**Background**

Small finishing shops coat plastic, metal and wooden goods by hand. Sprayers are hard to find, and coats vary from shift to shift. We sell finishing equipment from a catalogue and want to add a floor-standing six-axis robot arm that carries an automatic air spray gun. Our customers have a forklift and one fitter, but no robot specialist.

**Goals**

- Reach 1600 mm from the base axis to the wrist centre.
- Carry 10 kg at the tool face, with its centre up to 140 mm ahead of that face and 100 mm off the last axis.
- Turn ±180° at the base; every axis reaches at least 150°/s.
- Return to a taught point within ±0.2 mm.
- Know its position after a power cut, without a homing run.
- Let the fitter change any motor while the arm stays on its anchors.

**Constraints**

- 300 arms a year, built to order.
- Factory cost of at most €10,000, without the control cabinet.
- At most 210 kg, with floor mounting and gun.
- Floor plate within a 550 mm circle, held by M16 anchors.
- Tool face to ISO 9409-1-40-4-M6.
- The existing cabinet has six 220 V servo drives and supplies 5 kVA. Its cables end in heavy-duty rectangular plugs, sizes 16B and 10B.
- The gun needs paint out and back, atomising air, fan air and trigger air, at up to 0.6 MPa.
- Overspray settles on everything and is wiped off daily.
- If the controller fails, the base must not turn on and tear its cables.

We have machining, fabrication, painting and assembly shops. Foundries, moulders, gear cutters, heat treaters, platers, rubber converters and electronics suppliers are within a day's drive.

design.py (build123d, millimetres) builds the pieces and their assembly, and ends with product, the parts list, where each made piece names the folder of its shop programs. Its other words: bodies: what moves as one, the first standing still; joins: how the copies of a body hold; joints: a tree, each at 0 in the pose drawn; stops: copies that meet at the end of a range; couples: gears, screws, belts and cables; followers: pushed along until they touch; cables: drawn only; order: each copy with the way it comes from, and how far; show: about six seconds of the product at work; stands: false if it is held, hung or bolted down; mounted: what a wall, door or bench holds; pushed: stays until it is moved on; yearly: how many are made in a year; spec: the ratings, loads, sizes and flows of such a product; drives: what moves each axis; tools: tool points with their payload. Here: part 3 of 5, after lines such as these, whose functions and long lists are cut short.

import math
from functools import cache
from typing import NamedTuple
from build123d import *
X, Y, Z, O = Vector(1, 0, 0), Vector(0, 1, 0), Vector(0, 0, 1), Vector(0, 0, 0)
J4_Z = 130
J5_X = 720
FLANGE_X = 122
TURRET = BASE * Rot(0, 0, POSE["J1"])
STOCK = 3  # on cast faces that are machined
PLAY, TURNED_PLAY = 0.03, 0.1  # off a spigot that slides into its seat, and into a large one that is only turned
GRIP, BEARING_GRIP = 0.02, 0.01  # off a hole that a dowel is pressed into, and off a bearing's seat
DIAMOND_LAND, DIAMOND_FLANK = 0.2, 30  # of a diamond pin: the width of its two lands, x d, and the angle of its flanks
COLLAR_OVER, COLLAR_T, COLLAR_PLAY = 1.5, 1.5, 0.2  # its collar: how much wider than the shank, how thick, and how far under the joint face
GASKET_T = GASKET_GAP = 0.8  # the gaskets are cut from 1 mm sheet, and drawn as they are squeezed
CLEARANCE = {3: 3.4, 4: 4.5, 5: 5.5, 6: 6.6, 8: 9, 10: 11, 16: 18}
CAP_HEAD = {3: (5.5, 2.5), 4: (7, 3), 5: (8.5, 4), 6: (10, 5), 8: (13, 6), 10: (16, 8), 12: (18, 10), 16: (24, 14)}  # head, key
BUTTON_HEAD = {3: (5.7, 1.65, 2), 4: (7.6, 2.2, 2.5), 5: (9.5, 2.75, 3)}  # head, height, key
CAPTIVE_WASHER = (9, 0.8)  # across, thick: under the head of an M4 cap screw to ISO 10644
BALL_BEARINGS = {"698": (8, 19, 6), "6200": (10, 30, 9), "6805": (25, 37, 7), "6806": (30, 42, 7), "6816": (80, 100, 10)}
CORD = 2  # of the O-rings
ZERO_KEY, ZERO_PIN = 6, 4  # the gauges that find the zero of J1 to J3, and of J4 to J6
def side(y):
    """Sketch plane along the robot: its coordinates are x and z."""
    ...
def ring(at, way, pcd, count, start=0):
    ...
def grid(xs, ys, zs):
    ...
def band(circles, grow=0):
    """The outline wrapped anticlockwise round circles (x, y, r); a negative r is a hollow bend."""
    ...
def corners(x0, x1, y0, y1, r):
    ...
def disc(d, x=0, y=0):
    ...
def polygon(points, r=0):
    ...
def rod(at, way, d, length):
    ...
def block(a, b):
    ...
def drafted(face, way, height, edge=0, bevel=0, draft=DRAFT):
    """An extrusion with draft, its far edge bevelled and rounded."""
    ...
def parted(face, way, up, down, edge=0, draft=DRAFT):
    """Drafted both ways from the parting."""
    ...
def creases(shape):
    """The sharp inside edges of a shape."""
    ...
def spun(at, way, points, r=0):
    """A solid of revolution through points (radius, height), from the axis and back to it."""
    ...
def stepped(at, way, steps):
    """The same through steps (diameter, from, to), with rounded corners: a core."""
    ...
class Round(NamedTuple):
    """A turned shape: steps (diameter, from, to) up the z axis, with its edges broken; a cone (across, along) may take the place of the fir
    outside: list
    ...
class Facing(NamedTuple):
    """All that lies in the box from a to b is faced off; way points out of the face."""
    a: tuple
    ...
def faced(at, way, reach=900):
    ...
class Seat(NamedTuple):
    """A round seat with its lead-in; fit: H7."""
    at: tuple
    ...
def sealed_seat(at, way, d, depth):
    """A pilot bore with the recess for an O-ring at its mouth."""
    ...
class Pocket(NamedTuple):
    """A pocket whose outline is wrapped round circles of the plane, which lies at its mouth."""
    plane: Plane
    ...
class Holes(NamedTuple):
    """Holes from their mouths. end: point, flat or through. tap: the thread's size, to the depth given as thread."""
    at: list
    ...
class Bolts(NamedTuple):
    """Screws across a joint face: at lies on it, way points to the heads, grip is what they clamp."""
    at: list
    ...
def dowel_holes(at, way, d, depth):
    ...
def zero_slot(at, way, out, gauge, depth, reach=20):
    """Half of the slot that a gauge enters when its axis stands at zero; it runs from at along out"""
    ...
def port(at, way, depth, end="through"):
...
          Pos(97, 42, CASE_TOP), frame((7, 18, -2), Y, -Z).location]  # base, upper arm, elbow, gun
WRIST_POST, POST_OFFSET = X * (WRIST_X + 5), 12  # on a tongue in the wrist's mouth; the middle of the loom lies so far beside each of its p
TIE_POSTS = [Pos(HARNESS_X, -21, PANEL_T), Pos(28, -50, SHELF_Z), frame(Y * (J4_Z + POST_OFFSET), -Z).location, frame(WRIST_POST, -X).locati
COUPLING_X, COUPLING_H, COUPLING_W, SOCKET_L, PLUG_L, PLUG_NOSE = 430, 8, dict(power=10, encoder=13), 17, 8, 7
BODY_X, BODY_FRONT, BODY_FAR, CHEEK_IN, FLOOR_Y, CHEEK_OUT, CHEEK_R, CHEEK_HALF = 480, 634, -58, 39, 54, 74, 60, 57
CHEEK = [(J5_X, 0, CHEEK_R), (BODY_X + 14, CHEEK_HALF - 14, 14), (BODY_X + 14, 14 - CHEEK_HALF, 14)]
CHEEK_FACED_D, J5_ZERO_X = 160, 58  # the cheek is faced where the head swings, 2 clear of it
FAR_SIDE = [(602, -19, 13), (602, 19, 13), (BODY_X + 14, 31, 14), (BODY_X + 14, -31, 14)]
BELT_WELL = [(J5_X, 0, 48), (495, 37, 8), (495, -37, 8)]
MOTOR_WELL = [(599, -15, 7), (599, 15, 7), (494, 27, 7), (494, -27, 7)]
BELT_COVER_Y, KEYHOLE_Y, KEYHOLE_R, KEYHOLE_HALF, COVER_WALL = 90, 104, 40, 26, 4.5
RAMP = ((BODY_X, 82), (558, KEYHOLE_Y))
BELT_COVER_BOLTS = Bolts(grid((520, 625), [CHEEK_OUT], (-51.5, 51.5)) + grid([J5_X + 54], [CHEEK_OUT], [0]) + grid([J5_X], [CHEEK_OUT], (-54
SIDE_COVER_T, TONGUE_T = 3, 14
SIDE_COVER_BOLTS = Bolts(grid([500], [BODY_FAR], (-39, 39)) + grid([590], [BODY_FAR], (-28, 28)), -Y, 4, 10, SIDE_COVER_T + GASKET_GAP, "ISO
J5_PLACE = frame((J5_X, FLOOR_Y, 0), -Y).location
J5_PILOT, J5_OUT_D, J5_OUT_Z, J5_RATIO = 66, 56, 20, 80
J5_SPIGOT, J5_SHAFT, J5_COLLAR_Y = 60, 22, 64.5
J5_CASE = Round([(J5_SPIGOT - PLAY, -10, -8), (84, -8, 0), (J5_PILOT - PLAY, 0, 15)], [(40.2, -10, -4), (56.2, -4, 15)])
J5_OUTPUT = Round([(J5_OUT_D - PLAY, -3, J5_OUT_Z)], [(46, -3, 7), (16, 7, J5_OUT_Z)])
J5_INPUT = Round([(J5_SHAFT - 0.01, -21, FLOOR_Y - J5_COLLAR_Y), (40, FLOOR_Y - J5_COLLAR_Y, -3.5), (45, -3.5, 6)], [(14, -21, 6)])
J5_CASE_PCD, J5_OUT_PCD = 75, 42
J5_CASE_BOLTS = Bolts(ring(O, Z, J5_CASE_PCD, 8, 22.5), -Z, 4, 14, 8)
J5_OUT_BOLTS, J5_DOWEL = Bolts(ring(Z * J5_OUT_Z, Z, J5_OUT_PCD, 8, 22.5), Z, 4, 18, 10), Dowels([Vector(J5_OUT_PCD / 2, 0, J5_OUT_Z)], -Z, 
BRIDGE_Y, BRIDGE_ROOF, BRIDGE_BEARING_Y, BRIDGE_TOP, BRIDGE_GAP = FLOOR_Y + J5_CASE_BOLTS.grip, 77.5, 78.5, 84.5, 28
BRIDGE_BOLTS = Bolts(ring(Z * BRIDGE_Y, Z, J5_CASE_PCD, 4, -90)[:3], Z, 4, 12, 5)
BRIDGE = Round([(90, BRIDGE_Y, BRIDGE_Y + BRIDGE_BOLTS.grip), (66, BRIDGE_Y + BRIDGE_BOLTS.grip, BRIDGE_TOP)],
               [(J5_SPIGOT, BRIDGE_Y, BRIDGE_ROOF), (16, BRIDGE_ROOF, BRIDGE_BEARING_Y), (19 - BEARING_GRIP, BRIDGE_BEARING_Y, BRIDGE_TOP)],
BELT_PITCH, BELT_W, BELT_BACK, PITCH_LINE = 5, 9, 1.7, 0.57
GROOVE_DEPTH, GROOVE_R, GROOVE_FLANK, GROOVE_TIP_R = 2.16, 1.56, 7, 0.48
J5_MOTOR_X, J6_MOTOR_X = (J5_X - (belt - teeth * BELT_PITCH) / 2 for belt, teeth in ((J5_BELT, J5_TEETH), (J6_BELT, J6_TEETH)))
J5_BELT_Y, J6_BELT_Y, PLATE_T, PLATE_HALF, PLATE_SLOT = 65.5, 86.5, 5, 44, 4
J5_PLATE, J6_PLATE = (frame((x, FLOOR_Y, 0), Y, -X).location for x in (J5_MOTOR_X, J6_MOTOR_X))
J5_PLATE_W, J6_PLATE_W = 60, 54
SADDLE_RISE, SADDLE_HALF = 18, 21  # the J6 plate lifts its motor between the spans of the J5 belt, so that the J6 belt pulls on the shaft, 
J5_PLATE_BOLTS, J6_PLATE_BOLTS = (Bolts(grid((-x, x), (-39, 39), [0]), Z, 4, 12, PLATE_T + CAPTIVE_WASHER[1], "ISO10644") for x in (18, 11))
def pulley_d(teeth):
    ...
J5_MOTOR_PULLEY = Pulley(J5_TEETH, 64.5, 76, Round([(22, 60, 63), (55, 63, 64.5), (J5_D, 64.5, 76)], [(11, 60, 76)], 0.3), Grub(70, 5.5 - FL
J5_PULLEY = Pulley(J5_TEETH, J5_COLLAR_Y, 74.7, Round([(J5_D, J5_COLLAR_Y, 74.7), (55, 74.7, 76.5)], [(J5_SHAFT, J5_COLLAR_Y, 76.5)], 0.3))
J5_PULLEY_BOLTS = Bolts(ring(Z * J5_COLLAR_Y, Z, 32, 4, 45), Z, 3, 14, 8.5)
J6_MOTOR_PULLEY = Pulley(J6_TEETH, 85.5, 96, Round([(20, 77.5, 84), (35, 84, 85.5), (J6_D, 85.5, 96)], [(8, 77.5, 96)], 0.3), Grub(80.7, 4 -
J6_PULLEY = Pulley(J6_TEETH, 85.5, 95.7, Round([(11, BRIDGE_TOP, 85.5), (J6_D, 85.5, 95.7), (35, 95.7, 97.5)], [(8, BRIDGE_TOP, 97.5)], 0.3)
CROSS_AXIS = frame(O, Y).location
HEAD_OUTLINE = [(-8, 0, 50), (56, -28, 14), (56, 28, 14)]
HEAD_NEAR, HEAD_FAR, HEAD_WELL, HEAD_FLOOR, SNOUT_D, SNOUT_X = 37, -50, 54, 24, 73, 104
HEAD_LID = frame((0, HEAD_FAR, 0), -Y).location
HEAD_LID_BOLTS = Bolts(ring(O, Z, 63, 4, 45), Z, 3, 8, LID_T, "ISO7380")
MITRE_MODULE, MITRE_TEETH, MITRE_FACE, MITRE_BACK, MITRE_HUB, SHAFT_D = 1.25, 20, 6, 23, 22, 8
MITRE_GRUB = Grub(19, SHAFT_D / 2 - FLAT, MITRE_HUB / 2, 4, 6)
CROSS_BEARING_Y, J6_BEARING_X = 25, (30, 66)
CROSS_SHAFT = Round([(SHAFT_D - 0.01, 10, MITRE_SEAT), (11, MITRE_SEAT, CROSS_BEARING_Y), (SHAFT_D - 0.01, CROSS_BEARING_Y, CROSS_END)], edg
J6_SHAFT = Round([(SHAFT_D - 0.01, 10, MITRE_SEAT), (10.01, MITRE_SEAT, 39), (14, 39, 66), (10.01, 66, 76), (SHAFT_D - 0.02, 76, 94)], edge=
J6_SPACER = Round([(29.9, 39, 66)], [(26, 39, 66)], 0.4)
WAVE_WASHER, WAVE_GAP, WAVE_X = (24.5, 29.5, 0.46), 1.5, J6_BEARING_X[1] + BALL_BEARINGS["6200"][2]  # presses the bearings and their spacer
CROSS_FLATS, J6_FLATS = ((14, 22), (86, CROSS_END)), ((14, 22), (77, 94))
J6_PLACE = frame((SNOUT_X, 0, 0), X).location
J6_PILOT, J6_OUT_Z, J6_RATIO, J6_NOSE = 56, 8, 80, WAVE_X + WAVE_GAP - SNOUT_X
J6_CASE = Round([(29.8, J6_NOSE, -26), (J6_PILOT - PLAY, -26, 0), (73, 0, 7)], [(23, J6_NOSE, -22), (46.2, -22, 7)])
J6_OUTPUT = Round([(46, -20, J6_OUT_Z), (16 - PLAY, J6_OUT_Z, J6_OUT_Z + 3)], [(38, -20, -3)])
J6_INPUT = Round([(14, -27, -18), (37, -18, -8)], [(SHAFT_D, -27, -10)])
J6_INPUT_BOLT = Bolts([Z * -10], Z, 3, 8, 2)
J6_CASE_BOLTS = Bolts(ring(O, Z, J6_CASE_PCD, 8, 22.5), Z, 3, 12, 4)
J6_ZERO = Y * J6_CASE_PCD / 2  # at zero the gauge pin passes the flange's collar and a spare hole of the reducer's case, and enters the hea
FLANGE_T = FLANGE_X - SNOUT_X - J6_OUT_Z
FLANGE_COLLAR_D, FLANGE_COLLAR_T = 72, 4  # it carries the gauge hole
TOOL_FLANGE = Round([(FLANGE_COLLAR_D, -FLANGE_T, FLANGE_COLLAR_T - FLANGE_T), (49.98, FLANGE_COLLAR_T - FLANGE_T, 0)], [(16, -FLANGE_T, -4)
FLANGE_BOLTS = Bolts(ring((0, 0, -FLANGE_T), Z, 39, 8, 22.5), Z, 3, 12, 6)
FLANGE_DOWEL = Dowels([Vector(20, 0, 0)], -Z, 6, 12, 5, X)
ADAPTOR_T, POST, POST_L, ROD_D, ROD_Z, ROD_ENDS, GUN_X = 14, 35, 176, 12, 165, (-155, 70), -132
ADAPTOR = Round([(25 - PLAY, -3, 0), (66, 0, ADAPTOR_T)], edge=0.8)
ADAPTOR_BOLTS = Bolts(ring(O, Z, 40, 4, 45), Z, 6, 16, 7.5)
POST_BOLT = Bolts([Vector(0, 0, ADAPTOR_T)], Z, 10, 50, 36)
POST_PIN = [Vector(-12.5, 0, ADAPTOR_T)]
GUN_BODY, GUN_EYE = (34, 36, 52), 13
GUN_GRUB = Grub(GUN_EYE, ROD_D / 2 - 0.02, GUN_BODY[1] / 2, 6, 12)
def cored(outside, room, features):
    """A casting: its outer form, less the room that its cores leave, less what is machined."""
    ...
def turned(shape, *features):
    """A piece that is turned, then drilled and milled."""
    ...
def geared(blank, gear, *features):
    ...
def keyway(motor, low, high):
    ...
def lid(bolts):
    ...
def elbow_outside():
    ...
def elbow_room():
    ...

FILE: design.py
ELBOW_CUTS = [
    faced((0, JOINT_Y, 0), -Y),
    *sealed_seat(J3_PLACE.position, -Y, J3_PILOT, 31),
    Seat(J3_PLACE.position + Y * 31, -Y, MOTORS["J3"].pilot, 19, True, 0),  # in line with the reducer's seat
    J3_CASE_BOLTS.on(J3_PLACE).tapped(),
    zero_slot(J3_PLACE.position + J3_ZERO, -Y, -X, ZERO_KEY, ZERO_DEPTH, 14),
    faced((0, CAP_Y, 0), Y),
    Seat(J3_MOTOR.position + Y * 4, Y, 116, 4, lead=0),
    sealed_seat(J3_MOTOR.position, Y, MOTORS["J3"].pilot, 19)[0],
    J3_MOTOR_BOLTS.tapped(),
    CAP_BOLTS.tapped(17),
    faced((CASE_FRONT, 0, 0), X),
    NOSE_BOLTS.tapped(),
    *NOSE_DOWELS.tight(),
    faced((CASE_BACK, 0, 0), -X),
    BACK_BOLTS.tapped(),
    LOOM_BOLTS.on(LOOM_PLACE).tapped(),
    port(J3_FILLER, -X, ELBOW_R + 2 - J3_PILOT / 2),
    faced((0, 0, CASE_TOP), Z),
    Seat(ELBOW_GLAND.position, Z, GLAND_BORE, 11, lead=1),
    GLAND_BOLTS.on(ELBOW_GLAND).tapped(21),
    VALVE_BOLTS.on(VALVE).tapped(11),
    Holes([VALVE_LEAD], Z, 10.5, 11, "through", 12, 11, 1.5),
    EARTH_BOLT.on(EARTHS[2]).tapped(),
]


def make_elbow():
    return cored(elbow_outside(), elbow_room(), ELBOW_CUTS)


LOOM_HOLES = [Holes(grid(LOOM_X, [LOOM_Z], [LOOM_T]), Z, M12.thread - 1, LOOM_T, "through", M12.thread, LOOM_T, 1), TIE_POST_STUD.on(TIE_POSTS[2]).tapped(LOOM_T).from_behind()]


def make_loom_plate():
    with BuildPart() as part:
        with BuildSketch():
            add(band(LOOM_OUTLINE))
            with Locations(*LOOM_BOLTS.at):
                Circle(CLEARANCE[LOOM_BOLTS.size] / 2, mode=Mode.SUBTRACT)
        extrude(amount=LOOM_T)
        cut(*LOOM_HOLES)
    return part.part


@cache
def elbow_cap_outside():
    with BuildPart() as part:
        add(spun(O, Y, [(CAP_R, CAP_Y - STOCK - 5), (CAP_R - 3, CAP_END - CAP_BEVEL), (CAP_R - 3 - CAP_BEVEL, CAP_END)], 4))
        split(bisect_by=side(CAP_Y - STOCK), keep=Keep.BOTTOM)
    return part.part


@cache
def elbow_cap_room():
    rim, wall = CAP_Y - STOCK, 5
    with BuildPart() as room:
        add(spun(O, Y, [(CAP_R - wall, rim - 5), (CAP_R - wall - 3, CAP_END - CAP_BEVEL - 2), (CAP_R - CAP_BEVEL - wall, CAP_END - wall)], 4))
        for p in CAP_BOLTS.at:
            add(spun((p.X, 0, p.Z), Y, [(CAP_GROOVE / 2 + 4, rim - 10), (CAP_GROOVE / 2 + 5, CAP_END)]), mode=Mode.SUBTRACT)
    return room.part


ELBOW_CAP_CUTS = [faced((0, CAP_Y, 0), -Y), CAP_BOLTS.clear(True)._replace(d=6.6), *CAP_BOLTS.scallops(side(0), (0, 0), CAP_GROOVE, 72)]


def make_elbow_cap():
    return cored(elbow_cap_outside(), elbow_cap_room(), ELBOW_CAP_CUTS)


BACK_RIM = Plane.YZ.offset(CASE_BACK + STOCK)


def back_cover_outside():
    return drafted(BACK_RIM * band(corners(-CASE_HALF, CASE_HALF, CASE_SILL, CASE_TOP, 12)), -X, BACK_COVER_H + STOCK, 8)


def back_cover_room():
    inside = [(-28, 81, 11), (28, 81, 11), (49, 102, 12), (49, 160, 12), (28, 180, 11), (-28, 180, 11), (-49, 160, 12), (-49, 102, 12)]
    return drafted(BACK_RIM.offset(1) * band(inside), -X, BACK_COVER_H + STOCK - 4, 5, draft=2)


BACK_COVER_CUTS = [faced((CASE_BACK, 0, 0), X), BACK_BOLTS.clear(True), *BACK_BOLTS.scallops(Plane.YZ, (0, J4_Z), 12, 21)]


def make_back_cover():
    return cored(back_cover_outside(), back_cover_room(), BACK_COVER_CUTS)


J4_AT = Vector(0, 0, J4_Z)


@cache
def j4_housing_outside():
    rim = Plane.YZ.offset(CASE_FRONT - STOCK)
    with BuildPart() as part:
        add(drafted(rim * band(corners(-CASE_HALF - 0.5, CASE_HALF + 0.5, CASE_CHIN, CASE_TOP + 0.5, 8)), X, 70, draft=1))
        cone = [(r, x) for x, r in NOSE_CONE[::-1]]
        add(spun(J4_AT, X, [(cone[0][0] + 10, CASE_FRONT - 10), *cone, (NOSE_R - 0.5, NOSE_END + STOCK)]), mode=Mode.INTERSECT)
        fillet(creases(part.solid()), 2.5)
    return part.part


def j4_housing_room():
    return stepped(J4_AT, X, [(86, CASE_FRONT - 8, J4_SEAT_X - STOCK), (J4_PILOT - 6, J4_SEAT_X - STOCK, NOSE_END + 8)])


J4_PORTS = [port(place.position + way, way, 24) for place, way in zip(J4_FILLERS, (Z, -Y))]
J4_HOUSING_CUTS = [
    faced((CASE_FRONT, 0, 0), -X),
    Seat(J4_AT + X * CASE_FRONT, -X, 91, J4_SEAT_X - CASE_FRONT),
    Seat(J4_PLACE.position, -X, J4_PILOT + 0.6, 0.6, lead=0.3),
    MOUNT_BOLTS.tapped(),
    NOSE_BOLTS.clear(True),
    NOSE_DOWELS.slip(),
    *MOUNT_DOWELS.tight(),
    faced((NOSE_END, 0, 0), X),
    Seat(J4_AT + X * NOSE_END, X, ROLLER_D, NOSE_END - NOSE_X + ROLLER_W, True),
    zero_slot(J4_AT + (NOSE_END, 0, J4_ZERO_R), X, Z, ZERO_PIN, 6, 3),
    Seat(ROLLER_PLACE.position, X, 90, 1, lead=0),
    Seat(ROLLER_PLACE.position - X, X, J4_PILOT, 15, True, 0),  # in line with the bearing's seat
    ROLLER_BOLTS.on(ROLLER_PLACE).tapped(),
    J4_CASE_BOLTS.on(J4_PLACE).tapped(14).from_behind(),
    NOSE_BOLTS.sunk(24, 12),
]


def make_j4_housing():
    return cored(j4_housing_outside(), j4_housing_room(), [*J4_HOUSING_CUTS, *J4_PORTS])


MOUNT_CUTS = [
    *(Seat((CASE_FRONT, 0, z), X, 53, CASE_FRONT - MOUNT_X - MOUNT_WALL) for z in (J4_Z, J4_Z - J4_CENTRES)),
    Seat(J4_AT + X * CASE_FRONT, X, 64, 2, lead=0),  # clear of the reducer's cover
    Seat(J4_MOTOR.position + X * MOUNT_WALL, X, J4_GEAR.outside + 1, MOUNT_WALL + 1, lead=0),
    Seat(J4_AT + X * (MOUNT_X + MOUNT_WALL), X, BALL_BEARINGS["6805"][1] - BEARING_GRIP, BALL_BEARINGS["6805"][2], True, 0.3),
    Seat(J4_AT + X * INPUT_BEARING_X["6805"], X, 34, 1, lead=0),
    Seat(J4_AT + X * (GUIDE_SEAL_X + GUIDE_SEAL[1]), X, *GUIDE_SEAL, True),
    Seat(J4_AT + X * GUIDE_SEAL_X, X, GUIDE_D + 2, GUIDE_SEAL_X - MOUNT_X + 1, lead=0),
    dowel_holes(MOUNT_DOWELS.at, X, MOUNT_DOWELS.d, 9),
    MOUNT_BOLTS.clear(True),
    Seat(J4_MOTOR.position, -X, MOTORS["J4"].pilot, MOTORS["J4"].pilot_l + 1, True),
    J4_MOTOR_BOLTS.tapped(),
]


def make_j4_motor_mount():
    with BuildPart() as part:
        with BuildSketch(Plane.YZ.offset(MOUNT_X)):
            add(band(MOUNT_OUTLINE))
        extrude(amount=CASE_FRONT - MOUNT_X)
        cut(*MOUNT_CUTS)
    return part.part


def make_j4_wheel():
    return geared(J4_WHEEL_BLANK, J4_GEAR, J4_WHEEL_GRUB.hole())


def make_j4_pinion():
    return geared(J4_PINION_BLANK, J4_GEAR, keyway(MOTORS["J4"], *J4_PINION_BLANK.ends), J4_PINION_GRUB.hole())


ON_HUB = Pos(0, 0, J4_SEAT_X - NOSE_X), Pos(0, 0, -ROLLER_W), Pos(0, 0, HUB_FACE)
HUB_CUTS = [J4_OUT_BOLTS.on(ON_HUB[0]).sunk(HUB.ends[1] - HUB_BACK - J4_OUT_BOLTS.grip), J4_OUT_BOLTS.on(ON_HUB[0]).clear(),
            HUB_BOLTS.on(ON_HUB[1]).sunk(HUB.ends[1] - HUB_BOLTS.grip), HUB_BOLTS.on(ON_HUB[1]).clear(),
            TUBE_BOLTS.on(ON_HUB[2]).tapped(HUB_FACE - HUB_NECK), *TUBE_DOWEL.on(ON_HUB[2]).tight(), zero_slot((0, J4_ZERO_R, HUB_FACE), Z, Y, ZERO_PIN, HUB_FACE - HUB_NECK, 3)]


def make_j4_hub():
    return turned(HUB, *HUB_CUTS)


def make_seal_sleeve():
    return turned(SEAL_SLEEVE)


def make_guide_tube():
    return turned(GUIDE_TUBE)


@cache
def make_guide_bush():
    return turned(GUIDE_BUSH)


FOREARM_HOLES = [TUBE_BOLTS.clear(True), TUBE_DOWEL.slip(TUBE_BOLTS.grip), WRIST_BOLTS.clear(True), WRIST_DOWEL.slip(WRIST_BOLTS.grip)]


def make_forearm_tube():
    return turned(FOREARM_TUBE, *FOREARM_HOLES)


# ---------------------------------------------------------------- wrist
J5_AT = Vector(J5_X, 0, 0)


@cache
def wrist_body_outside():
    """The motor box leans in toward its far side, and runs out into the cheek that carries the head."""
    near = [(BODY_FRONT - 14, -43, 14), (BODY_FRONT - 14, 43, 14), *CHEEK[1:]]
    far, inner, out = BODY_FAR - STOCK - 2, CHEEK_IN - STOCK - 1, CHEEK_OUT + STOCK + 2
    with BuildPart() as part:
        loft([side(far) * band(FAR_SIDE), side(inner) * band(near, -0.3)], ruled=True)
        extrude(side(inner - 0.5) * band(CHEEK), out - inner + 0.5, Y)
        plan = [(BODY_X - 0.5, far), (BODY_FRONT - 22, far), (BODY_FRONT - 1, inner), (800, inner), (800, out), (BODY_X - 0.5, out)]
        add(parted(polygon(plan, 4), Z, 70, 70), mode=Mode.INTERSECT)
        add(spun(O, X, [(WRIST_R, WRIST_X - 5), (WRIST_R, BODY_X + 3), (WRIST_R - 14, BODY_X + 22)])
            & parted(polygon([(WRIST_X - 4.5, -70), (520, -70), (520, 70), (WRIST_X - 4.5, 70)]), Z, 70, 70))
    return part.part


@cache
def wrist_body_room():
    near = [(600, -36, 10), (600, 36, 10), (497, 38, 10), (497, -38, 10)]
    with BuildPart() as part:
        loft([side(BODY_FAR + 12) * band(MOTOR_WELL, 0.5), side(FLOOR_Y - 11) * band(near)], ruled=True)
        extrude(side(BODY_FAR - 10) * band(MOTOR_WELL), FLOOR_Y - BODY_FAR + 20, Y)
        extrude(side(FLOOR_Y + STOCK) * band(BELT_WELL, -STOCK), CHEEK_OUT - FLOOR_Y + 10, Y)
        extrude(side(FLOOR_Y - 14) * band(corners(J5_MOTOR_X - 33.5, J5_MOTOR_X + 33.5, -32, 32, 6)), 24, Y)
        add(rod((WRIST_X - 10, 0, 0), X, WRIST_PILOT - 2 * STOCK, 42))
        add(parted(band(corners(WRIST_POST.X - STOCK, WRIST_POST.X + TONGUE_T, -7, 50, 4)), Z, 7, 7, 3), mode=Mode.SUBTRACT)
    return part.part

WRIST_BODY_CUTS = [
    faced((0, CHEEK_OUT, 0), Y),
    Pocket(side(CHEEK_OUT), Y, BELT_WELL, CHEEK_OUT - FLOOR_Y),
    Seat(J5_PLACE.position, Y, J5_PILOT, FLOOR_Y - CHEEK_IN + 5, True),
    J5_CASE_BOLTS.on(J5_PLACE).tapped(),
    J5_PLATE_BOLTS.on(J5_PLATE).tapped(12),
    J6_PLATE_BOLTS.on(J6_PLATE).tapped(12),
    BELT_COVER_BOLTS.tapped(),
    faced((0, BODY_FAR, 0), -Y),
    Seat((J5_X, CHEEK_IN - 5, 0), -Y, CHEEK_FACED_D, 5, lead=0),
    zero_slot((J5_X + J5_ZERO_X, CHEEK_IN, 0), -Y, X, ZERO_PIN, 3, 4),
    SIDE_COVER_BOLTS.tapped(),
    faced((WRIST_X, 0, 0), -X),
    Seat((WRIST_X, 0, 0), -X, WRIST_PILOT, 5, True),
    WRIST_BOLTS.on(TUBE_PLACE).tapped(),
    *WRIST_DOWEL.on(TUBE_PLACE).tight(),
    TIE_POST_STUD.on(TIE_POSTS[3]).tapped(TONGUE_T),
]


def make_wrist_body():
    return cored(wrist_body_outside(), wrist_body_room(), WRIST_BODY_CUTS)


BELT_RIM_Y = CHEEK_OUT + GASKET_GAP


def belt_cover_form(wall):
    """The low tray over the J5 belt and the keyhole over the J6 belt, both running out in the ramp."""
    rim = side(BELT_RIM_Y - STOCK - bool(wall))
    tray = drafted(rim * (band(BELT_WELL, -1) if wall else band(CHEEK)), Y, BELT_COVER_Y - wall - rim.origin.Y, 3 if wall else 5, draft=2)
    with BuildSketch() as keyhole:
        add(disc(2 * (KEYHOLE_R + 1 - wall), J5_X))
        add(band(corners(BODY_X + 10 + wall, J5_X, wall - KEYHOLE_HALF - 1, KEYHOLE_HALF + 1 - wall, 8)))
        fillet(keyhole.vertices().filter_by(lambda v: J5_X - 40 < v.X < J5_X - 15), 14)
    crown = drafted(rim * keyhole.face(), Y, KEYHOLE_Y - wall - rim.origin.Y, 3, draft=3)
    (x0, y0), (x1, y1) = RAMP
    ramp = polygon([(2 * x0 - x1, 2 * y0 - y1 - wall), (2 * x1 - x0, 2 * y1 - y0 - wall), (2 * x0 - x1, 150)])
    return (tray + crown) - Solid.extrude(Plane.XY.offset(-80) * ramp, Z * 160)


def belt_cover_outside():
    with BuildPart() as part:
        add(belt_cover_form(0))
        fillet(creases(part.solid()), 3)
    return part.part


BELT_COVER_CUTS = [faced((0, BELT_RIM_Y, 0), -Y), BELT_COVER_BOLTS.clear(True, GASKET_GAP), BELT_COVER_BOLTS.sunk(9)]


def make_belt_cover():
    return cored(belt_cover_outside(), belt_cover_form(COVER_WALL), BELT_COVER_CUTS)


def wrist_sheet(outline, opening, bolts, thickness):
    with BuildPart() as part:
        with BuildSketch():
            add(band(outline, -0.3))
            if opening:
                add(band(opening), mode=Mode.SUBTRACT)
            with Locations(*[(p.X, p.Z) for p in bolts.at]):
                Circle(CLEARANCE[bolts.size] / 2, mode=Mode.SUBTRACT)
        extrude(amount=thickness)
    return part.part


def make_belt_gasket():
    return wrist_sheet(CHEEK, BELT_WELL, BELT_COVER_BOLTS, GASKET_T)


def make_side_cover():
    return wrist_sheet(FAR_SIDE, None, SIDE_COVER_BOLTS, SIDE_COVER_T)


def make_side_gasket():
    return wrist_sheet(FAR_SIDE, MOTOR_WELL, SIDE_COVER_BOLTS, GASKET_T)


def plate_cuts(motor, rise=0):
    return [Seat(Z * rise, -Z, motor.pilot, PLATE_T + 1, True), motor.bolts(0).on(Pos(0, 0, rise)).tapped(PLATE_T)]


def plate_outline(width):
    return corners(-width / 2, width / 2, -PLATE_HALF - 0.5, PLATE_HALF + 0.5, 7)


def plate_slots(bolts):
    """They let the motor slide to tension the belt."""
    return [Pocket(Plane(p), -Z, [(x, 0, CLEARANCE[bolts.size] / 2) for x in (-PLATE_SLOT / 2, PLATE_SLOT / 2)], PLATE_T + 0.5) for p in bolts.at]


def make_j5_motor_plate():
    with BuildPart() as part:
        with BuildSketch():
            add(band(plate_outline(J5_PLATE_W)))
        extrude(amount=PLATE_T)
        cut(*plate_slots(J5_PLATE_BOLTS), *plate_cuts(MOTORS["J5"]))
    return part.part


SADDLE_CUTS = [
    Pocket(Plane.XY, -Z, corners(-SADDLE_HALF, SADDLE_HALF, -SADDLE_HALF - 4, SADDLE_HALF + 4, 3.5), SADDLE_RISE),
    *plate_slots(J6_PLATE_BOLTS),
    *plate_cuts(MOTORS["J6"], SADDLE_RISE),
    *(Facing((-100, hand * SADDLE_HALF, PLATE_T), (100, hand * 100, 100), Z) for hand in (1, -1)),
]


def make_j6_motor_plate():
    with BuildPart() as part:
        with BuildSketch():
            add(band(plate_outline(J6_PLATE_W)))
        extrude(amount=SADDLE_RISE + PLATE_T)
        cut(*SADDLE_CUTS)
    return part.part


BRIDGE_CUTS = [
    Pocket(Plane.XY.offset(BRIDGE_Y), -Z, corners(-56, 0, -BRIDGE_GAP, BRIDGE_GAP, 5.5), BRIDGE_ROOF - BRIDGE_Y),  # for the J5 belt
    Holes(ring(Z * BRIDGE_Y, Z, J5_CASE_PCD, 8, -112.5)[:6], -Z, 7.5, BRIDGE_BOLTS.grip),  # round the heads of the case screws
    BRIDGE_BOLTS.clear(True),
]


def make_bearing_bridge():
    return turned(BRIDGE, *BRIDGE_CUTS)


def groove(teeth, cutter=0):
    """One side of a groove on +x, from its bottom out: the flank's two ends and the end of the rounded tip, as the centre of a cutter of this radius meets them."""
    outside, along = pulley_d(teeth) / 2, X.rotate(Axis.Z, GROOVE_FLANK)
    centre, across = X * (outside - GROOVE_DEPTH + GROOVE_R), Z.cross(along)
    start = centre + across * (GROOVE_R + GROOVE_TIP_R)
    flank = math.sqrt(start.dot(along) ** 2 - start.dot(start) + (outside - GROOVE_TIP_R) ** 2) - start.dot(along)
    foot, tip = centre + across * (GROOVE_R - cutter), start + along * flank
    return centre - X * (GROOVE_R - cutter), foot, foot + along * flank, tip + tip.normalized() * (GROOVE_TIP_R + cutter)


def toothed(pulley, *features):
    bottom, foot, top, tip = groove(pulley.teeth)
    with BuildSketch() as gap:
        with BuildLine():
            RadiusArc(bottom, foot, GROOVE_R)
            Polyline(foot, top)
            TangentArc(top, tip, tangent=top - foot)
            Polyline(tip, tip * 1.1, X * tip.X * 1.1)
            mirror(about=Plane.XZ)
        make_face()
    with BuildPart() as part:
        revolve(pulley.blank.section(), Axis.Z)
        with BuildSketch(Plane.XY.offset(pulley.low)):
            with PolarLocations(0, pulley.teeth):
                add(gap.sketch)
        extrude(amount=pulley.high - pulley.low, mode=Mode.SUBTRACT)
        cut(*features or [pulley.grub.hole()])
    return part.part


def make_j5_motor_pulley():
    return toothed(J5_MOTOR_PULLEY)


J5_PULLEY_HOLES = [J5_PULLEY_BOLTS.sunk(J5_PULLEY.blank.ends[1] - J5_COLLAR_Y - J5_PULLEY_BOLTS.grip), J5_PULLEY_BOLTS.clear()]


def make_j5_pulley():
    return toothed(J5_PULLEY, *J5_PULLEY_HOLES)


def make_j6_motor_pulley():
    return toothed(J6_MOTOR_PULLEY)


def make_j6_pulley():
    return toothed(J6_PULLEY)


def flat(d, low, high):
    return Facing((d / 2 - FLAT, -30, low), (d / 2 + 0.5, 30, high), X)


def make_cross_shaft():
    return turned(CROSS_SHAFT, *(flat(SHAFT_D, *span) for span in CROSS_FLATS))


J6_SHAFT_TAP = J6_INPUT_BOLT.on(Pos(0, 0, SNOUT_X)).tapped()


def make_j6_shaft():
    return turned(J6_SHAFT, J6_SHAFT_TAP, *(flat(SHAFT_D, *span) for span in J6_FLATS))


def make_bearing_spacer():
    return turned(J6_SPACER)


@cache
def wrist_head_outside():
    with BuildPart() as part:
        add(drafted(side(0) * band(HEAD_OUTLINE), Y, HEAD_NEAR + STOCK, 6))
        add(drafted(side(0) * band(HEAD_OUTLINE), -Y, STOCK - HEAD_FAR, 3, 9))
        add(rod((50, 0, 0), X, SNOUT_D, SNOUT_X - 40) & parted(side(0) * polygon([(40, -50), (SNOUT_X + 4, -50), (SNOUT_X + 4, 50), (40, 50)]), Y, 50, 50))
        fillet(creases(part.solid()), 4)
    return part.part


@cache
def wrist_head_room():
    with BuildPart() as part:
        add(stepped(O, Y, [(HEAD_WELL - 6, HEAD_FAR - 10, HEAD_FLOOR - STOCK)]))
        add(stepped(O, X, [(22, 0, SNOUT_X - 23), (J6_PILOT - 6, SNOUT_X - 23, SNOUT_X + 10)]))
    return part.part


J5_ON_HEAD = Pos(-J5_X, 0, 0) * J5_PLACE
WRIST_HEAD_CUTS = [
    faced((0, HEAD_NEAR, 0), Y),
    Seat((0, HEAD_NEAR, 0), Y, J5_OUT_D, HEAD_NEAR - FLOOR_Y + J5_OUT_Z, True),
    J5_OUT_BOLTS.on(J5_ON_HEAD).clear(True),
    *J5_DOWEL.on(J5_ON_HEAD).tight(),
    zero_slot((J5_ZERO_X, HEAD_NEAR, 0), Y, X, ZERO_PIN, 3, 10),
    faced((0, HEAD_FAR, 0), -Y),
    Seat((0, HEAD_FAR, 0), -Y, HEAD_WELL, HEAD_FLOOR - HEAD_FAR),
    Seat((0, HEAD_FLOOR, 0), -Y, BALL_BEARINGS["698"][1] - BEARING_GRIP, CROSS_BEARING_Y + 6 - HEAD_FLOOR, True, 0.3),
    Holes([Vector(0, CROSS_BEARING_Y + 6, 0)], -Y, 16, 3),
    HEAD_LID_BOLTS.on(HEAD_LID).tapped(),
    faced((SNOUT_X, 0, 0), X),
    Seat((SNOUT_X, 0, 0), X, J6_PILOT, 27, True),
    Seat((SNOUT_X - 27, 0, 0), X, BALL_BEARINGS["6200"][1], SNOUT_X - 27 - J6_BEARING_X[0], True),
    Seat((J6_BEARING_X[0], 0, 0), X, 27.4, 9, lead=0),
    J6_CASE_BOLTS.on(J6_PLACE).tapped(),
    dowel_holes([(J6_PLACE * Pos(J6_ZERO)).position], X, ZERO_PIN, 8),
]


def make_wrist_head():
    return cored(wrist_head_outside(), wrist_head_room(), WRIST_HEAD_CUTS)


def make_head_lid():
    return lid(HEAD_LID_BOLTS)


FLANGE_CUTS = [FLANGE_BOLTS.sunk(FLANGE_T - FLANGE_BOLTS.grip), FLANGE_BOLTS.clear(), ADAPTOR_BOLTS.tapped(FLANGE_T), FLANGE_DOWEL.slip(FLANGE_T),
               Holes([J6_ZERO + Z * (FLANGE_COLLAR_T - FLANGE_T)], Z, ZERO_PIN, FLANGE_COLLAR_T, reamed=True)]


def make_tool_flange():
    return turned(TOOL_FLANGE, *FLANGE_CUTS)


# ---------------------------------------------------------------- gun bracket
ADAPTOR_CUTS = [ADAPTOR_BOLTS.sunk(ADAPTOR_T - ADAPTOR_BOLTS.grip), ADAPTOR_BOLTS.clear(), POST_BOLT.tapped(ADAPTOR_T + 3), dowel_holes(POST_PIN, Z, 4 - GRIP, 7),
                zero_slot(J6_ZERO + Z * ADAPTOR_T, Z, Y, ZERO_PIN + 2, ADAPTOR_T + 0.5, 4), *FLANGE_DOWEL.tight()]


def make_gun_adaptor():
    return turned(ADAPTOR, *ADAPTOR_CUTS)


POST_CUTS = [POST_BOLT.sunk(POST_L - POST_BOLT.grip), POST_BOLT.clear(True), dowel_holes(POST_PIN, -Z, 4, 8),
             Holes([Vector(POST / 2, 0, ROD_Z)], X, ROD_D, POST, reamed=True), Holes([Vector(0, POST / 2, ROD_Z)], Y, 5, 10, "through", 6, 10, 1)]


def make_gun_post():
    with BuildPart() as part:
        with BuildSketch(Plane.XY.offset(ADAPTOR_T)):
            RectangleRounded(POST, POST, 2)
        extrude(amount=POST_L)
        cut(*POST_CUTS)
    return part.part


GUN_ROD = Round([(ROD_D - 0.04, *ROD_ENDS)], edge=1)


def make_gun_rod():
    return turned(GUN_ROD)


# ---------------------------------------------------------------- bought parts
def hexagon(across, z, depth):
    points = [Vector(across / math.sqrt(3), 0, z).rotate(Axis.Z, 60 * k) for k in range(6)]
    return Solid.extrude(Face(Wire.make_polygon(points)), -Z * depth)


@cache
def make_screw(kind, size, length):
    r, tip = size / 2, min(0.12 * size, 0.6)
    if kind in ("ISO4762", "ISO10644"):
        (head, key), top = CAP_HEAD[size], size
        crown = [(r, 0), (head / 2, 0), (head / 2, 0.9 * top), (head / 2 - 0.1 * top, top)]
    elif kind == "ISO7380":
        head, top, key = BUTTON_HEAD[size]
        crown = [(r, 0), (head / 2, 0), (head / 2, 0.15 * top), (0.45 * head, 0.4 * top), (0.21 * head, top)]
    else:
        top, key, crown = 0, size / 2, [(r, 0)]
    with BuildPart() as part:
        add(spun(O, Z, [(r - tip, -length), (r, tip - length), *crown]))
        add(hexagon(key, top, 0.55 * (top or size * 0.8)), mode=Mode.SUBTRACT)
        if kind == "ISO10644":
            add(rod(O, -Z, *CAPTIVE_WASHER))
    return part.part


@cache
def make_dowel(d, length):
    return turned(Round([(d, 0, length)], edge=d / 10))


@cache
def make_diamond_pin(d, length, rise):
    """A round shank, a collar, and a head that bears on two lands across x: along x its hole may lie 0.07 off either way."""
    neck, slope = length - rise - COLLAR_PLAY, math.tan(math.radians(DIAMOND_FLANK))
    half = (DIAMOND_LAND + slope * math.sqrt(1 - DIAMOND_LAND**2)) * d / 2
    with BuildPart() as part:
        revolve(Round([(d, 0, neck), (d - PLAY, neck, length)], edge=d / 10).section(), Axis.Z)
        with BuildSketch(Plane.XY.offset(neck)):
            Circle((d + COLLAR_OVER) / 2)
        extrude(amount=-COLLAR_T)
        with BuildSketch(Plane.XY.offset(neck)):
            Circle(d)
            Polygon((half, 0), (0, half / slope), (-half, 0), (0, -half / slope), mode=Mode.SUBTRACT)
        extrude(amount=length - neck, mode=Mode.SUBTRACT)
    return part.part


@cache
def make_screw_plug():
    with BuildPart() as part:
        add(spun(O, Z, [(4.5, -8), (5, -7.5), (5, 0)]))
        add(hexagon(5, 0, 4), mode=Mode.SUBTRACT)
    return part.part


def make_o_ring(bore):
    with BuildPart() as part:
        Torus((bore + CORD) / 2, CORD / 2)
    return part.part


def make_lip_seal(bore, outside, width, dust_lip=False):
    """It is open toward +z."""
    with BuildPart() as part:
        lip, rim = bore / 2 - 0.2, outside / 2 + 0.1
        profile = [(lip + 1, 0), (rim, 0), (rim, width), (rim - 1.2, width), (rim - 1.2, 1.2), (lip + 2, 1.2), (lip + 1.4, width - 1), (lip, 0.75 * width)]
        profile += [(lip + 1, 2), (lip + 0.1, 0.5)] * dust_lip
        revolve(Plane.XZ * polygon(profile), Axis.Z)
    return part.part


@cache
def make_bearing_ring(name, outer):
    bore, outside, width = BALL_BEARINGS[name]
    middle = round(bore + 0.32 * (outside - bore), 1)
    return turned(Round([(outside, 0, width)], [(middle + 0.1, 0, width)], 0.3) if outer else Round([(middle, 0, width)], [(bore, 0, width)], 0.3))


def make_roller_ring(outer):
    if outer:
        return turned(Round([(ROLLER_D, 0, ROLLER_W)], [(85.1, 0, ROLLER_W)]), ROLLER_BOLTS.sunk(ROLLER_W - ROLLER_BOLTS.grip), ROLLER_BOLTS.clear())
    return turned(Round([(85, 0, ROLLER_W)], [(ROLLER_BORE, 0, ROLLER_W)]), HUB_BOLTS.tapped(ROLLER_W))


def motor_section(motor):
    """A square with its corners fluted for the screws and their key."""
    with BuildSketch() as sketch:
        Rectangle(motor.flange, motor.flange)
        corner = motor.pcd / 2 * math.sqrt(0.5) - CAP_HEAD[motor.screw][0] / 2 - 0.6
        with GridLocations(2 * corner + 40, 2 * corner + 40, 2, 2):
            RectangleRounded(40, 40, CAP_HEAD[motor.screw][0] / 2, mode=Mode.SUBTRACT)
    return sketch.sketch


def rotor_steps(motor, gap=0):
    drum, stub = round(0.5 * motor.flange), motor.shaft
    return [(stub + gap, motor.encoder_z - 5 - gap, motor.encoder_z + 4 - gap), (drum + 2 * gap, motor.encoder_z + 4 - gap, motor.encoder_z + 7 + gap),
            (stub + gap, motor.encoder_z + 7 + gap, motor.brake_z + 8 - gap), (drum + 4 * gap, motor.brake_z + 8 - gap, -motor.plate - 4 + gap),
            (stub + gap, -motor.plate - 4 + gap, motor.shaft_l)]


def motor_bore(motor):
    return spun(O, Z, [(d / 2, z) for d, a, b in rotor_steps(motor, 0.1) for z in (a, b)])


def make_stator(motor):
    with BuildPart() as part:
        with BuildSketch():
            Rectangle(motor.flange, motor.flange)
            Circle(motor.pcd / 2 + 1.2 * motor.screw, mode=Mode.INTERSECT)
        extrude(amount=-motor.plate)
        extrude(motor_section(motor), motor.brake_z, Z)
        add(spun(O, Z, [((motor.pilot - PLAY) / 2, 0), ((motor.pilot - PLAY) / 2, motor.pilot_l - 0.5), (motor.pilot / 2 - 0.5, motor.pilot_l)]))
        add(motor_bore(motor), mode=Mode.SUBTRACT)
        cut(motor.bolts(0).clear())
    return part.part


def centre_tap(motor):
    return Bolts([Z * motor.shaft_l], Z, 6 if motor.shaft > 16 else 5, 14, 0).tapped()


def make_rotor(motor):
    """Shaft, magnet drum and brake disc; the shaft has its key or its flat on +x."""
    *inner, (d, low, high) = rotor_steps(motor)
    with BuildPart() as part:
        revolve(Round([*inner, (d - 0.01, low, high)]).section(), Axis.Z)
        if motor.key:
            add(block((0, -motor.key / 2, motor.pilot_l + 5), (d / 2 + KEY_RISE, motor.key / 2, high - 2)))
            cut(centre_tap(motor))
        else:
            cut(flat(d, motor.pilot_l + 3, high))
    return part.part


def make_brake(motor):
    """With the power and encoder sockets, or the outlets of its flying leads, on its back."""
    with BuildPart() as part:
        extrude(Plane.XY.offset(motor.brake_z) * motor_section(motor), motor.brake_z - motor.encoder_z, -Z)
        for hand in (1, -1):
            with Locations(motor.socket(hand)):
                on_face = (Align.CENTER, Align.CENTER, Align.MIN)
                Cylinder(motor.plug.thread / 2, motor.plug.socket_l, align=on_face) if motor.plug else Box(*LEAD_OUTLET, align=on_face)
        add(motor_bore(motor), mode=Mode.SUBTRACT)
    return part.part


def make_encoder(motor):
    with BuildPart() as part:
        add(spun(O, Z, [(0.19 * motor.flange, -motor.length), (0.22 * motor.flange, 2 - motor.length), (0.22 * motor.flange, motor.encoder_z)]))
        add(motor_bore(motor), mode=Mode.SUBTRACT)
    return part.part


@cache
def make_plug(plug):
    """Coupling nut, angled shell and cable nut."""
    r, top = plug.d / 2, plug.rise + 0.45 * plug.d
    with BuildPart() as part:
        add(spun(O, Z, [(r - 0.5, 1), (r, 1.5), (r, plug.socket_l), (0.9 * r, plug.socket_l + 1), (0.9 * r, top - 0.3 * r), (0.6 * r, top)]))
        add(spun(Z * plug.rise, X, [(0.65 * r, 0), (0.65 * r, 0.7 * plug.reach), (0.75 * r, 0.7 * plug.reach), (0.7 * r, plug.reach)]))
        add(rod(O, Z, plug.thread, plug.socket_l), mode=Mode.SUBTRACT)
    return part.part


def plug_nose(width, gap=0):
    """The keyed nose of an in-line plug."""
    with BuildSketch(mode=Mode.PRIVATE) as sketch:
        Rectangle(width - 2 + 2 * gap, COUPLING_H - 2 + 2 * gap)
        chamfer(sketch.vertices().group_by(Axis.Y)[0], 1.5)
    return sketch.sketch


def make_inline_socket(width):
    with BuildPart() as part:
        with BuildSketch():
            Rectangle(width, COUPLING_H)
        extrude(amount=SOCKET_L)
        extrude(plug_nose(width, 0.05), PLUG_NOSE + 0.2, Z, mode=Mode.SUBTRACT)
        extrude(Plane.YZ.offset(-1.5) * polygon([(COUPLING_H / 2, 1), (COUPLING_H / 2 + 0.8, 3), (COUPLING_H / 2, 3)]), 3, X)  # the barb for the latch
    return part.part


def make_inline_plug(width):
    """Its latch is a rocker with a hook, which a thumb lifts."""
    top = COUPLING_H / 2
    rocker = [(top, -3), (top, -1.5), (top + 1, -1.5), (top + 1, 3.05), (top + 0.1, 3.05), (top + 1, 5), (top + 2, 5), (top + 2, -3), (top + 3, -PLUG_L), (top + 2, -PLUG_L), (top + 1, -3)]
    with BuildPart() as part:
        with BuildSketch():
            Rectangle(width, COUPLING_H)
        extrude(amount=-PLUG_L)
        extrude(plug_nose(width), PLUG_NOSE, Z)
        extrude(Plane.YZ.offset(-2) * polygon(rocker), 4, X)
    return part.part


def make_socket_tie():
    """A cable tie, drawn tight round the wrist's post and the four sockets; its head is left off"""
    (power, signal), r = (-4 - 2 * width for width in COUPLING_W.values()), 0.2
    way = [(0, 0, 4), (-4 - r, COUPLING_H - r, r), (power + r, COUPLING_H - r, r), (signal + r, -r, r), (signal + r, r - COUPLING_H, r), (-4 - r, r - COUPLING_H, r)]
    with BuildPart() as part:
        with BuildSketch():
            add(band(way, 1))
            add(band(way), mode=Mode.SUBTRACT)
        extrude(amount=4.8)
    return part.part


@cache
def make_loom_socket():
    with BuildPart() as part:
        add([rod(-Z * LOOM_SOCKET_L, Z, M12.thread, LOOM_SOCKET_L + M12.socket_l), hexagon(14, 0, LOOM_COLLAR)])
    return part.part


def make_cable_gland():
    with BuildPart() as part:
        add(spun(O, Z, [(6, -8), (6, 5.5), (8.35, 5.5), (8.35, 16), (8, 17), (6, 22)]))
        add(hexagon(15, 3.5, 3.5))
        add(rod(-Z * 8, Z, 4, 30), mode=Mode.SUBTRACT)
    return part.part


def make_wave_washer():
    """One open turn of three waves; it is 3 high when free, and is drawn 0.15 into each of the faces that it presses."""
    bore, outside, thick = WAVE_WASHER
    with BuildPart() as part:
        for angle in range(-15, 331, 15):
            rise = (WAVE_GAP + 0.3 - thick) * (1 - math.cos(math.radians(3 * angle))) / 2 - 0.15
            with BuildSketch(Plane(Z * rise, X.rotate(Axis.Z, angle), -Y.rotate(Axis.Z, angle))):
                with Locations(((bore + outside) / 4, thick / 2)):
                    Rectangle((outside - bore) / 2, thick)
        loft(ruled=True)
    return part.part


J1_PORT_HOLE = Holes([Vector(J1_PORT[1], J1_PORT[0], J1_OUT_Z)], Z, 6, 69)
J6_PORT, ON_J5 = Z * J6_OUTPUT.ends[1], J5_ON_HEAD.inverse() * CROSS_AXIS
REDUCERS = dict(  # case, output and input, each with its machined features
    J1=((J1_CASE, J1_CASE_BOLTS.clear()), (J1_CARRIER, J1_OUT_BOLTS.tapped(), J1_DOWEL.slip(), J1_PORT_HOLE), (J1_INPUT, CENTRE_GEAR_BOLTS.on(J1_PLACE.inverse() * Pos(0, 0, J1_GEAR_Z)).tapped())),
    J2=((J2_CASE, J2_CASE_BOLTS.clear()), (J2_OUTPUT, J2_OUT_BOLTS.tapped(), J2_DOWEL.slip()), (J2_INPUT, keyway(MOTORS["J2"], -52, -7), J2_INPUT_BOLT.clear())),
    J3=((J3_CASE, J3_CASE_BOLTS.clear()), (J3_OUTPUT, J3_OUT_BOLTS.tapped(), J3_DOWEL.slip()), (J3_INPUT, keyway(MOTORS["J3"], -42, -14), J3_INPUT_BOLT.clear())),
    J4=((J4_CASE, J4_CASE_BOLTS.clear()), (J4_OUTPUT, J4_OUT_BOLTS.tapped()), (J4_INPUT, flat(30, J4_JOURNAL_END, J4_JOURNAL_END + 10))),
    J5=((J5_CASE, J5_CASE_BOLTS.clear(), BRIDGE_BOLTS.on(ON_J5).tapped(J5_CASE_BOLTS.grip)), (J5_OUTPUT, J5_OUT_BOLTS.tapped(13), J5_DOWEL.slip()),
        (J5_INPUT, J5_PULLEY_BOLTS.on(ON_J5).tapped())),
    J6=((J6_CASE, J6_CASE_BOLTS.sunk(J6_CASE.ends[1] - J6_CASE_BOLTS.grip), J6_CASE_BOLTS.clear(), Holes([J6_ZERO], -Z, ZERO_PIN + 0.5, J6_CASE.ends[1])),
        (J6_OUTPUT, FLANGE_BOLTS.on(Pos(0, 0, FLANGE_X - SNOUT_X)).tapped(), port(J6_PORT, Z, 14)), (J6_INPUT, J6_INPUT_BOLT.clear())),
)


def make_reducer_case(joint):
    return turned(*REDUCERS[joint][0])


def make_reducer_output(joint):
    return turned(*REDUCERS[joint][1])


def make_reducer_input(joint):
    with BuildPart() as part:
        add(turned(*REDUCERS[joint][2]))
        if joint == "J6":  # a D bore for the flat of its shaft
            add(block((SHAFT_D / 2 - FLAT + 0.02, -3, -26), (5, 3, -10)))
    return part.part


def make_belt(teeth, motor_x):
    # Drawn as its back on the tips of the pulleys, without its teeth
    wheels = [(motor_x, 0, pulley_d(teeth) / 2), (J5_X, 0, pulley_d(teeth) / 2)]
    with BuildPart() as part:
        with BuildSketch():
            add(band(wheels, BELT_BACK))
            add(band(wheels), mode=Mode.SUBTRACT)
        extrude(amount=-BELT_W)
    return part.part

@cache
def make_mitre_gear(phase):
    """The apex of its pitch cone is the origin, and its set screw lies on +x."""
    r, lean = MITRE_MODULE * MITRE_TEETH / 2, math.sqrt(0.5)
    cone = r / lean
    small, tip, root = 1 - MITRE_FACE / cone, MITRE_MODULE * lean, 1.25 * MITRE_MODULE * lean
    blank = [(SHAFT_D / 2, small * (r + root)), (small * (r - root), small * (r + root)), (small * (r + tip), small * (r - tip)), (r + tip, r - tip),
             (MITRE_HUB / 2, 2 * r - MITRE_HUB / 2), (MITRE_HUB / 2, MITRE_BACK), (SHAFT_D / 2, MITRE_BACK)]
    flank = involute(MITRE_MODULE, MITRE_TEETH / lean, 0.08)
    step = 360 * lean / MITRE_TEETH
    back = Plane((0, 0, 2 * r), (1, 0, -1), (1, 0, 1))
    half = [(rr, step / 2 - a) for rr, a in flank] + [(flank[-1][0] + 1, step / 2 - flank[-1][1])]
    outline = [back.from_local_coords(Vector(rr, 0).rotate(Axis.Z, way * a)) for way in (1, -1) for rr, a in half[::way]]
    gap = Solid.make_loft([Wire.make_polygon([p * k for p in outline]) for k in (0.5, 1.1)], True)
    with BuildPart() as part:
        revolve(Plane.XZ * polygon(blank), Axis.Z)
        cut(MITRE_GRUB.hole())
        add([gap.rotate(Axis.Z, 360 * (k + phase) / MITRE_TEETH) for k in range(MITRE_TEETH)], clean=False, mode=Mode.SUBTRACT)
    return part.part


@cache
def make_conduit_elbow():
    """Its flange lies on z = 0 and its mouth points along +x."""
    bend, outside = GLAND_RISE - 12, CONDUIT_D + 6
    with BuildPart() as part:
        with BuildSketch():
            RectangleRounded(*GLAND_FLANGE, 6)
        extrude(amount=GLAND_T)
        for d, mode in ((outside, Mode.ADD), (CONDUIT_D + 0.4, Mode.SUBTRACT)):
            corner = Solid.revolve(Plane.XY.offset(12) * disc(d), 90, Axis((bend, 0, 12), Y))
            add([rod(O, Z, d, 12), corner, rod((bend, 0, GLAND_RISE), X, d, GLAND_REACH - bend)], mode=mode)
        cut(GLAND_BOLTS.clear())
    return part.part


def make_panel_socket(socket, columns, rows):
    """A bulkhead housing with its insert and its two locking levers, which are open; its flange lies on z = 0."""
    end = socket.pitch / 2 + 5
    with BuildPart() as part:
        with BuildSketch():
            RectangleRounded(SOCKET_W, 2 * end, 4)
        extrude(amount=-SOCKET_T)
        with BuildSketch():
            RectangleRounded(SOCKET_W, socket.window + 8, 5)
        extrude(amount=-28)
        with BuildSketch():
            RectangleRounded(SOCKET_WINDOW_W - 1, socket.window - 2, 3)
        extrude(amount=SOCKET_BACK)
        with BuildSketch(Plane.XY.offset(-28)):
            RectangleRounded(SOCKET_WINDOW_W, socket.window, 3)
        extrude(amount=12, mode=Mode.SUBTRACT)
        with BuildSketch(Plane.XY.offset(-16)):
            with GridLocations(28 / columns, (socket.window - 11) / rows, columns, rows):
                Circle(3.75 / columns)
        extrude(amount=-9)
        for hand in (1, -1):
            pivot, grip = (hand * (end - 30), -16), (hand * (end + 2), -28)
            for x in (-29, 26):
                extrude(Plane.YZ.offset(x) * band([(*pivot, 7), (*grip, 3)]), 3, X)
                add(rod((math.copysign(29, x), *pivot), X * -x, 6, 29 - SOCKET_W / 2))
            add(rod((-29, *grip), X, 5, 58))
        cut(socket.bolts().clear())
    return part.part


@cache
def make_standoff():
    return turned(Round([(4.2, 0, STANDOFF_H + PANEL_T)], [(3, 0, STANDOFF_H + PANEL_T)], 0))


@cache
def make_earth_lug():
    """A ring terminal; its barrel points along +x."""
    with BuildPart() as part:
        with BuildSketch():
            add(band([(0, 0, 5), (LUG_L - 4, 0, 2.5)]))
            Circle(2.65, mode=Mode.SUBTRACT)
        extrude(amount=LUG_T)
        add(rod((LUG_L - 8, 0, 2.6), X, 4.6, 8))
    return part.part


@cache
def make_tie_post():
    with BuildPart() as part:
        r = TIE_POST_STUD.size / 2
        add(spun(O, Z, [(r, -TIE_POST_STUD.length), (r, 0), (4, 0), (4, TIE_POST_L), (6.5, TIE_POST_L), (6.5, TIE_POST_L + 5.5)]))
        add(hexagon(4, TIE_POST_L + 5.5, 3), mode=Mode.SUBTRACT)
    return part.part


CELL_X = (-8.2, 8.2)
CELL_Z = 2 + CELL_D / 2


def make_cell_holder():
    with BuildPart() as part:
        with BuildSketch():
            RectangleRounded(HOLDER[0], HOLDER[1], 2)
        extrude(amount=HOLDER[2])
        with BuildSketch():
            RectangleRounded(10, HOLDER[1] + 20, 3)
        extrude(amount=HOLDER_BOLTS.grip)
        for x in CELL_X:
            add([rod((x, -CELL_L / 2, CELL_Z + 0.15), Y, CELL_D + 0.3, CELL_L), block((x - 6.85, -CELL_L / 2, CELL_Z), (x + 6.85, CELL_L / 2, 20))], mode=Mode.SUBTRACT)
        cut(HOLDER_BOLTS.clear())
    return part.part


@cache
def make_cell():
    return turned(Round([(CELL_D, 0, CELL_L - 1.2), (5.1, CELL_L - 1.2, CELL_L)], edge=0.4))


VALVE_PORTS = [Vector(VALVE_SIZE[0] / 2 + 12, y, 18) for y in (-32, -16, 0, 16, 32)]
VALVE_INLETS = [Vector(-20, y, VALVE_SIZE[2] + 12) for y in (-14, 0, 14)]  # they stand upright, clear of the conduit
VALVE_COIL = Vector(-VALVE_SIZE[0] / 2 - 7, VALVE_LEAD.Y, 22)


def make_valve_block():
    """Trigger valve and three regulators on one manifold."""
    with BuildPart() as part:
        with BuildSketch():
            RectangleRounded(*VALVE_SIZE[:2], 3)
        extrude(amount=VALVE_SIZE[2])
        with BuildSketch():
            RectangleRounded(VALVE_SIZE[0], VALVE_SIZE[1] + 28, 3)
        extrude(amount=VALVE_BOLTS.grip)
        for y in (-28, 0, 28):
            add(spun((0, y, VALVE_SIZE[2]), Z, [(9, 0), (9, 8), (12, 8), (11, 26)]))
        add([*(rod(p, -X, 12, 12) for p in VALVE_PORTS), *(rod(p, -Z, 12, 12) for p in VALVE_INLETS)])
        add(block(VALVE_COIL - (7, 7, 16), VALVE_COIL + (7, 7, 0)))
        cut(VALVE_BOLTS.clear())
    return part.part


BULKHEAD_PORTS = [Vector(x, 0, BULKHEAD[2] + 12) for x in BULKHEAD_X]


def make_hose_bulkhead():
    """Three angled unions: the arm's hoses go into its top, the booth's into its side."""
    with BuildPart() as part:
        with BuildSketch():
            RectangleRounded(*BULKHEAD[:2], 3)
        extrude(amount=BULKHEAD[2])
        for p in BULKHEAD_PORTS:
            add([rod(p, -Z, 12, 12), rod((p.X, 0, BULKHEAD[2] / 2), -Y, 12, 21)])
        cut(BULKHEAD_BOLTS.on(Pos(-BULKHEAD_AT)).clear())
    return part.part


GUN_PORTS = [(Vector(x, y, z), Vector(x / 40, y / 40, -1).normalized()) for x, y, z in ((-30, 12, -14), (-12, 26, -30), (-12, -26, -30), (6, 0, -62), (32, -14, -18))]

GUN_THREADS = [GUN_GRUB.hole()._replace(at=[Vector(0, GUN_GRUB.hub, GUN_EYE)], way=Y), EARTH_BOLT.on(EARTHS[3]).tapped()]


def make_spray_gun():
    """The rod passes through its body along x, and it sprays along +z."""
    wide, deep, high = GUN_BODY
    with BuildPart() as part:
        with BuildSketch(Plane.XY.offset(-high / 2)):
            RectangleRounded(wide, deep, 5)
        extrude(amount=high)
        add(spun(O, Z, [(6, -58), (7, -46), (14, -46), (16, -43), (16, -high / 2)]))  # piston cap and needle knob
        add(spun(O, Z, [(12, high / 2), (12, 32), (16, 32), (16, 42), (13, 45), (4, 46), (1.5, 48)]))  # air cap and nozzle
        for x in (-11, 11):
            add(spun((x, 0, 0), Z, [(4, 42), (2.5, 54)]))  # fan air horns
        for mouth, way in GUN_PORTS:
            foot = mouth - way * 22
            add([rod(foot, way, 11, 22), rod(foot, Vector(-foot.X, -foot.Y, 0), 11, 14), Solid.make_sphere(6.5).translate(foot)])
        mouth, way = GUN_PORTS[2]
        foot = mouth - way * 22
        passage = [mouth + way, foot, Vector(foot.X, foot.Y, 23), Z * 34, Z * 44]  # for the paint
        add([rod(a, b - a, 3, (b - a).length) for a, b in zip(passage, passage[1:])] + [Solid.make_sphere(1.7).translate(p) for p in passage[1:]], mode=Mode.SUBTRACT)
        add([rod((-60, 0, GUN_EYE), X, ROD_D, 120), rod(passage[-1], Z, 1, 5)], mode=Mode.SUBTRACT)
        cut(*GUN_THREADS)
    return part.part


# ---------------------------------------------------------------- assembly
J1_GEAR_PLACE = TURRET * Pos(0, 0, J1_GEAR_Z)
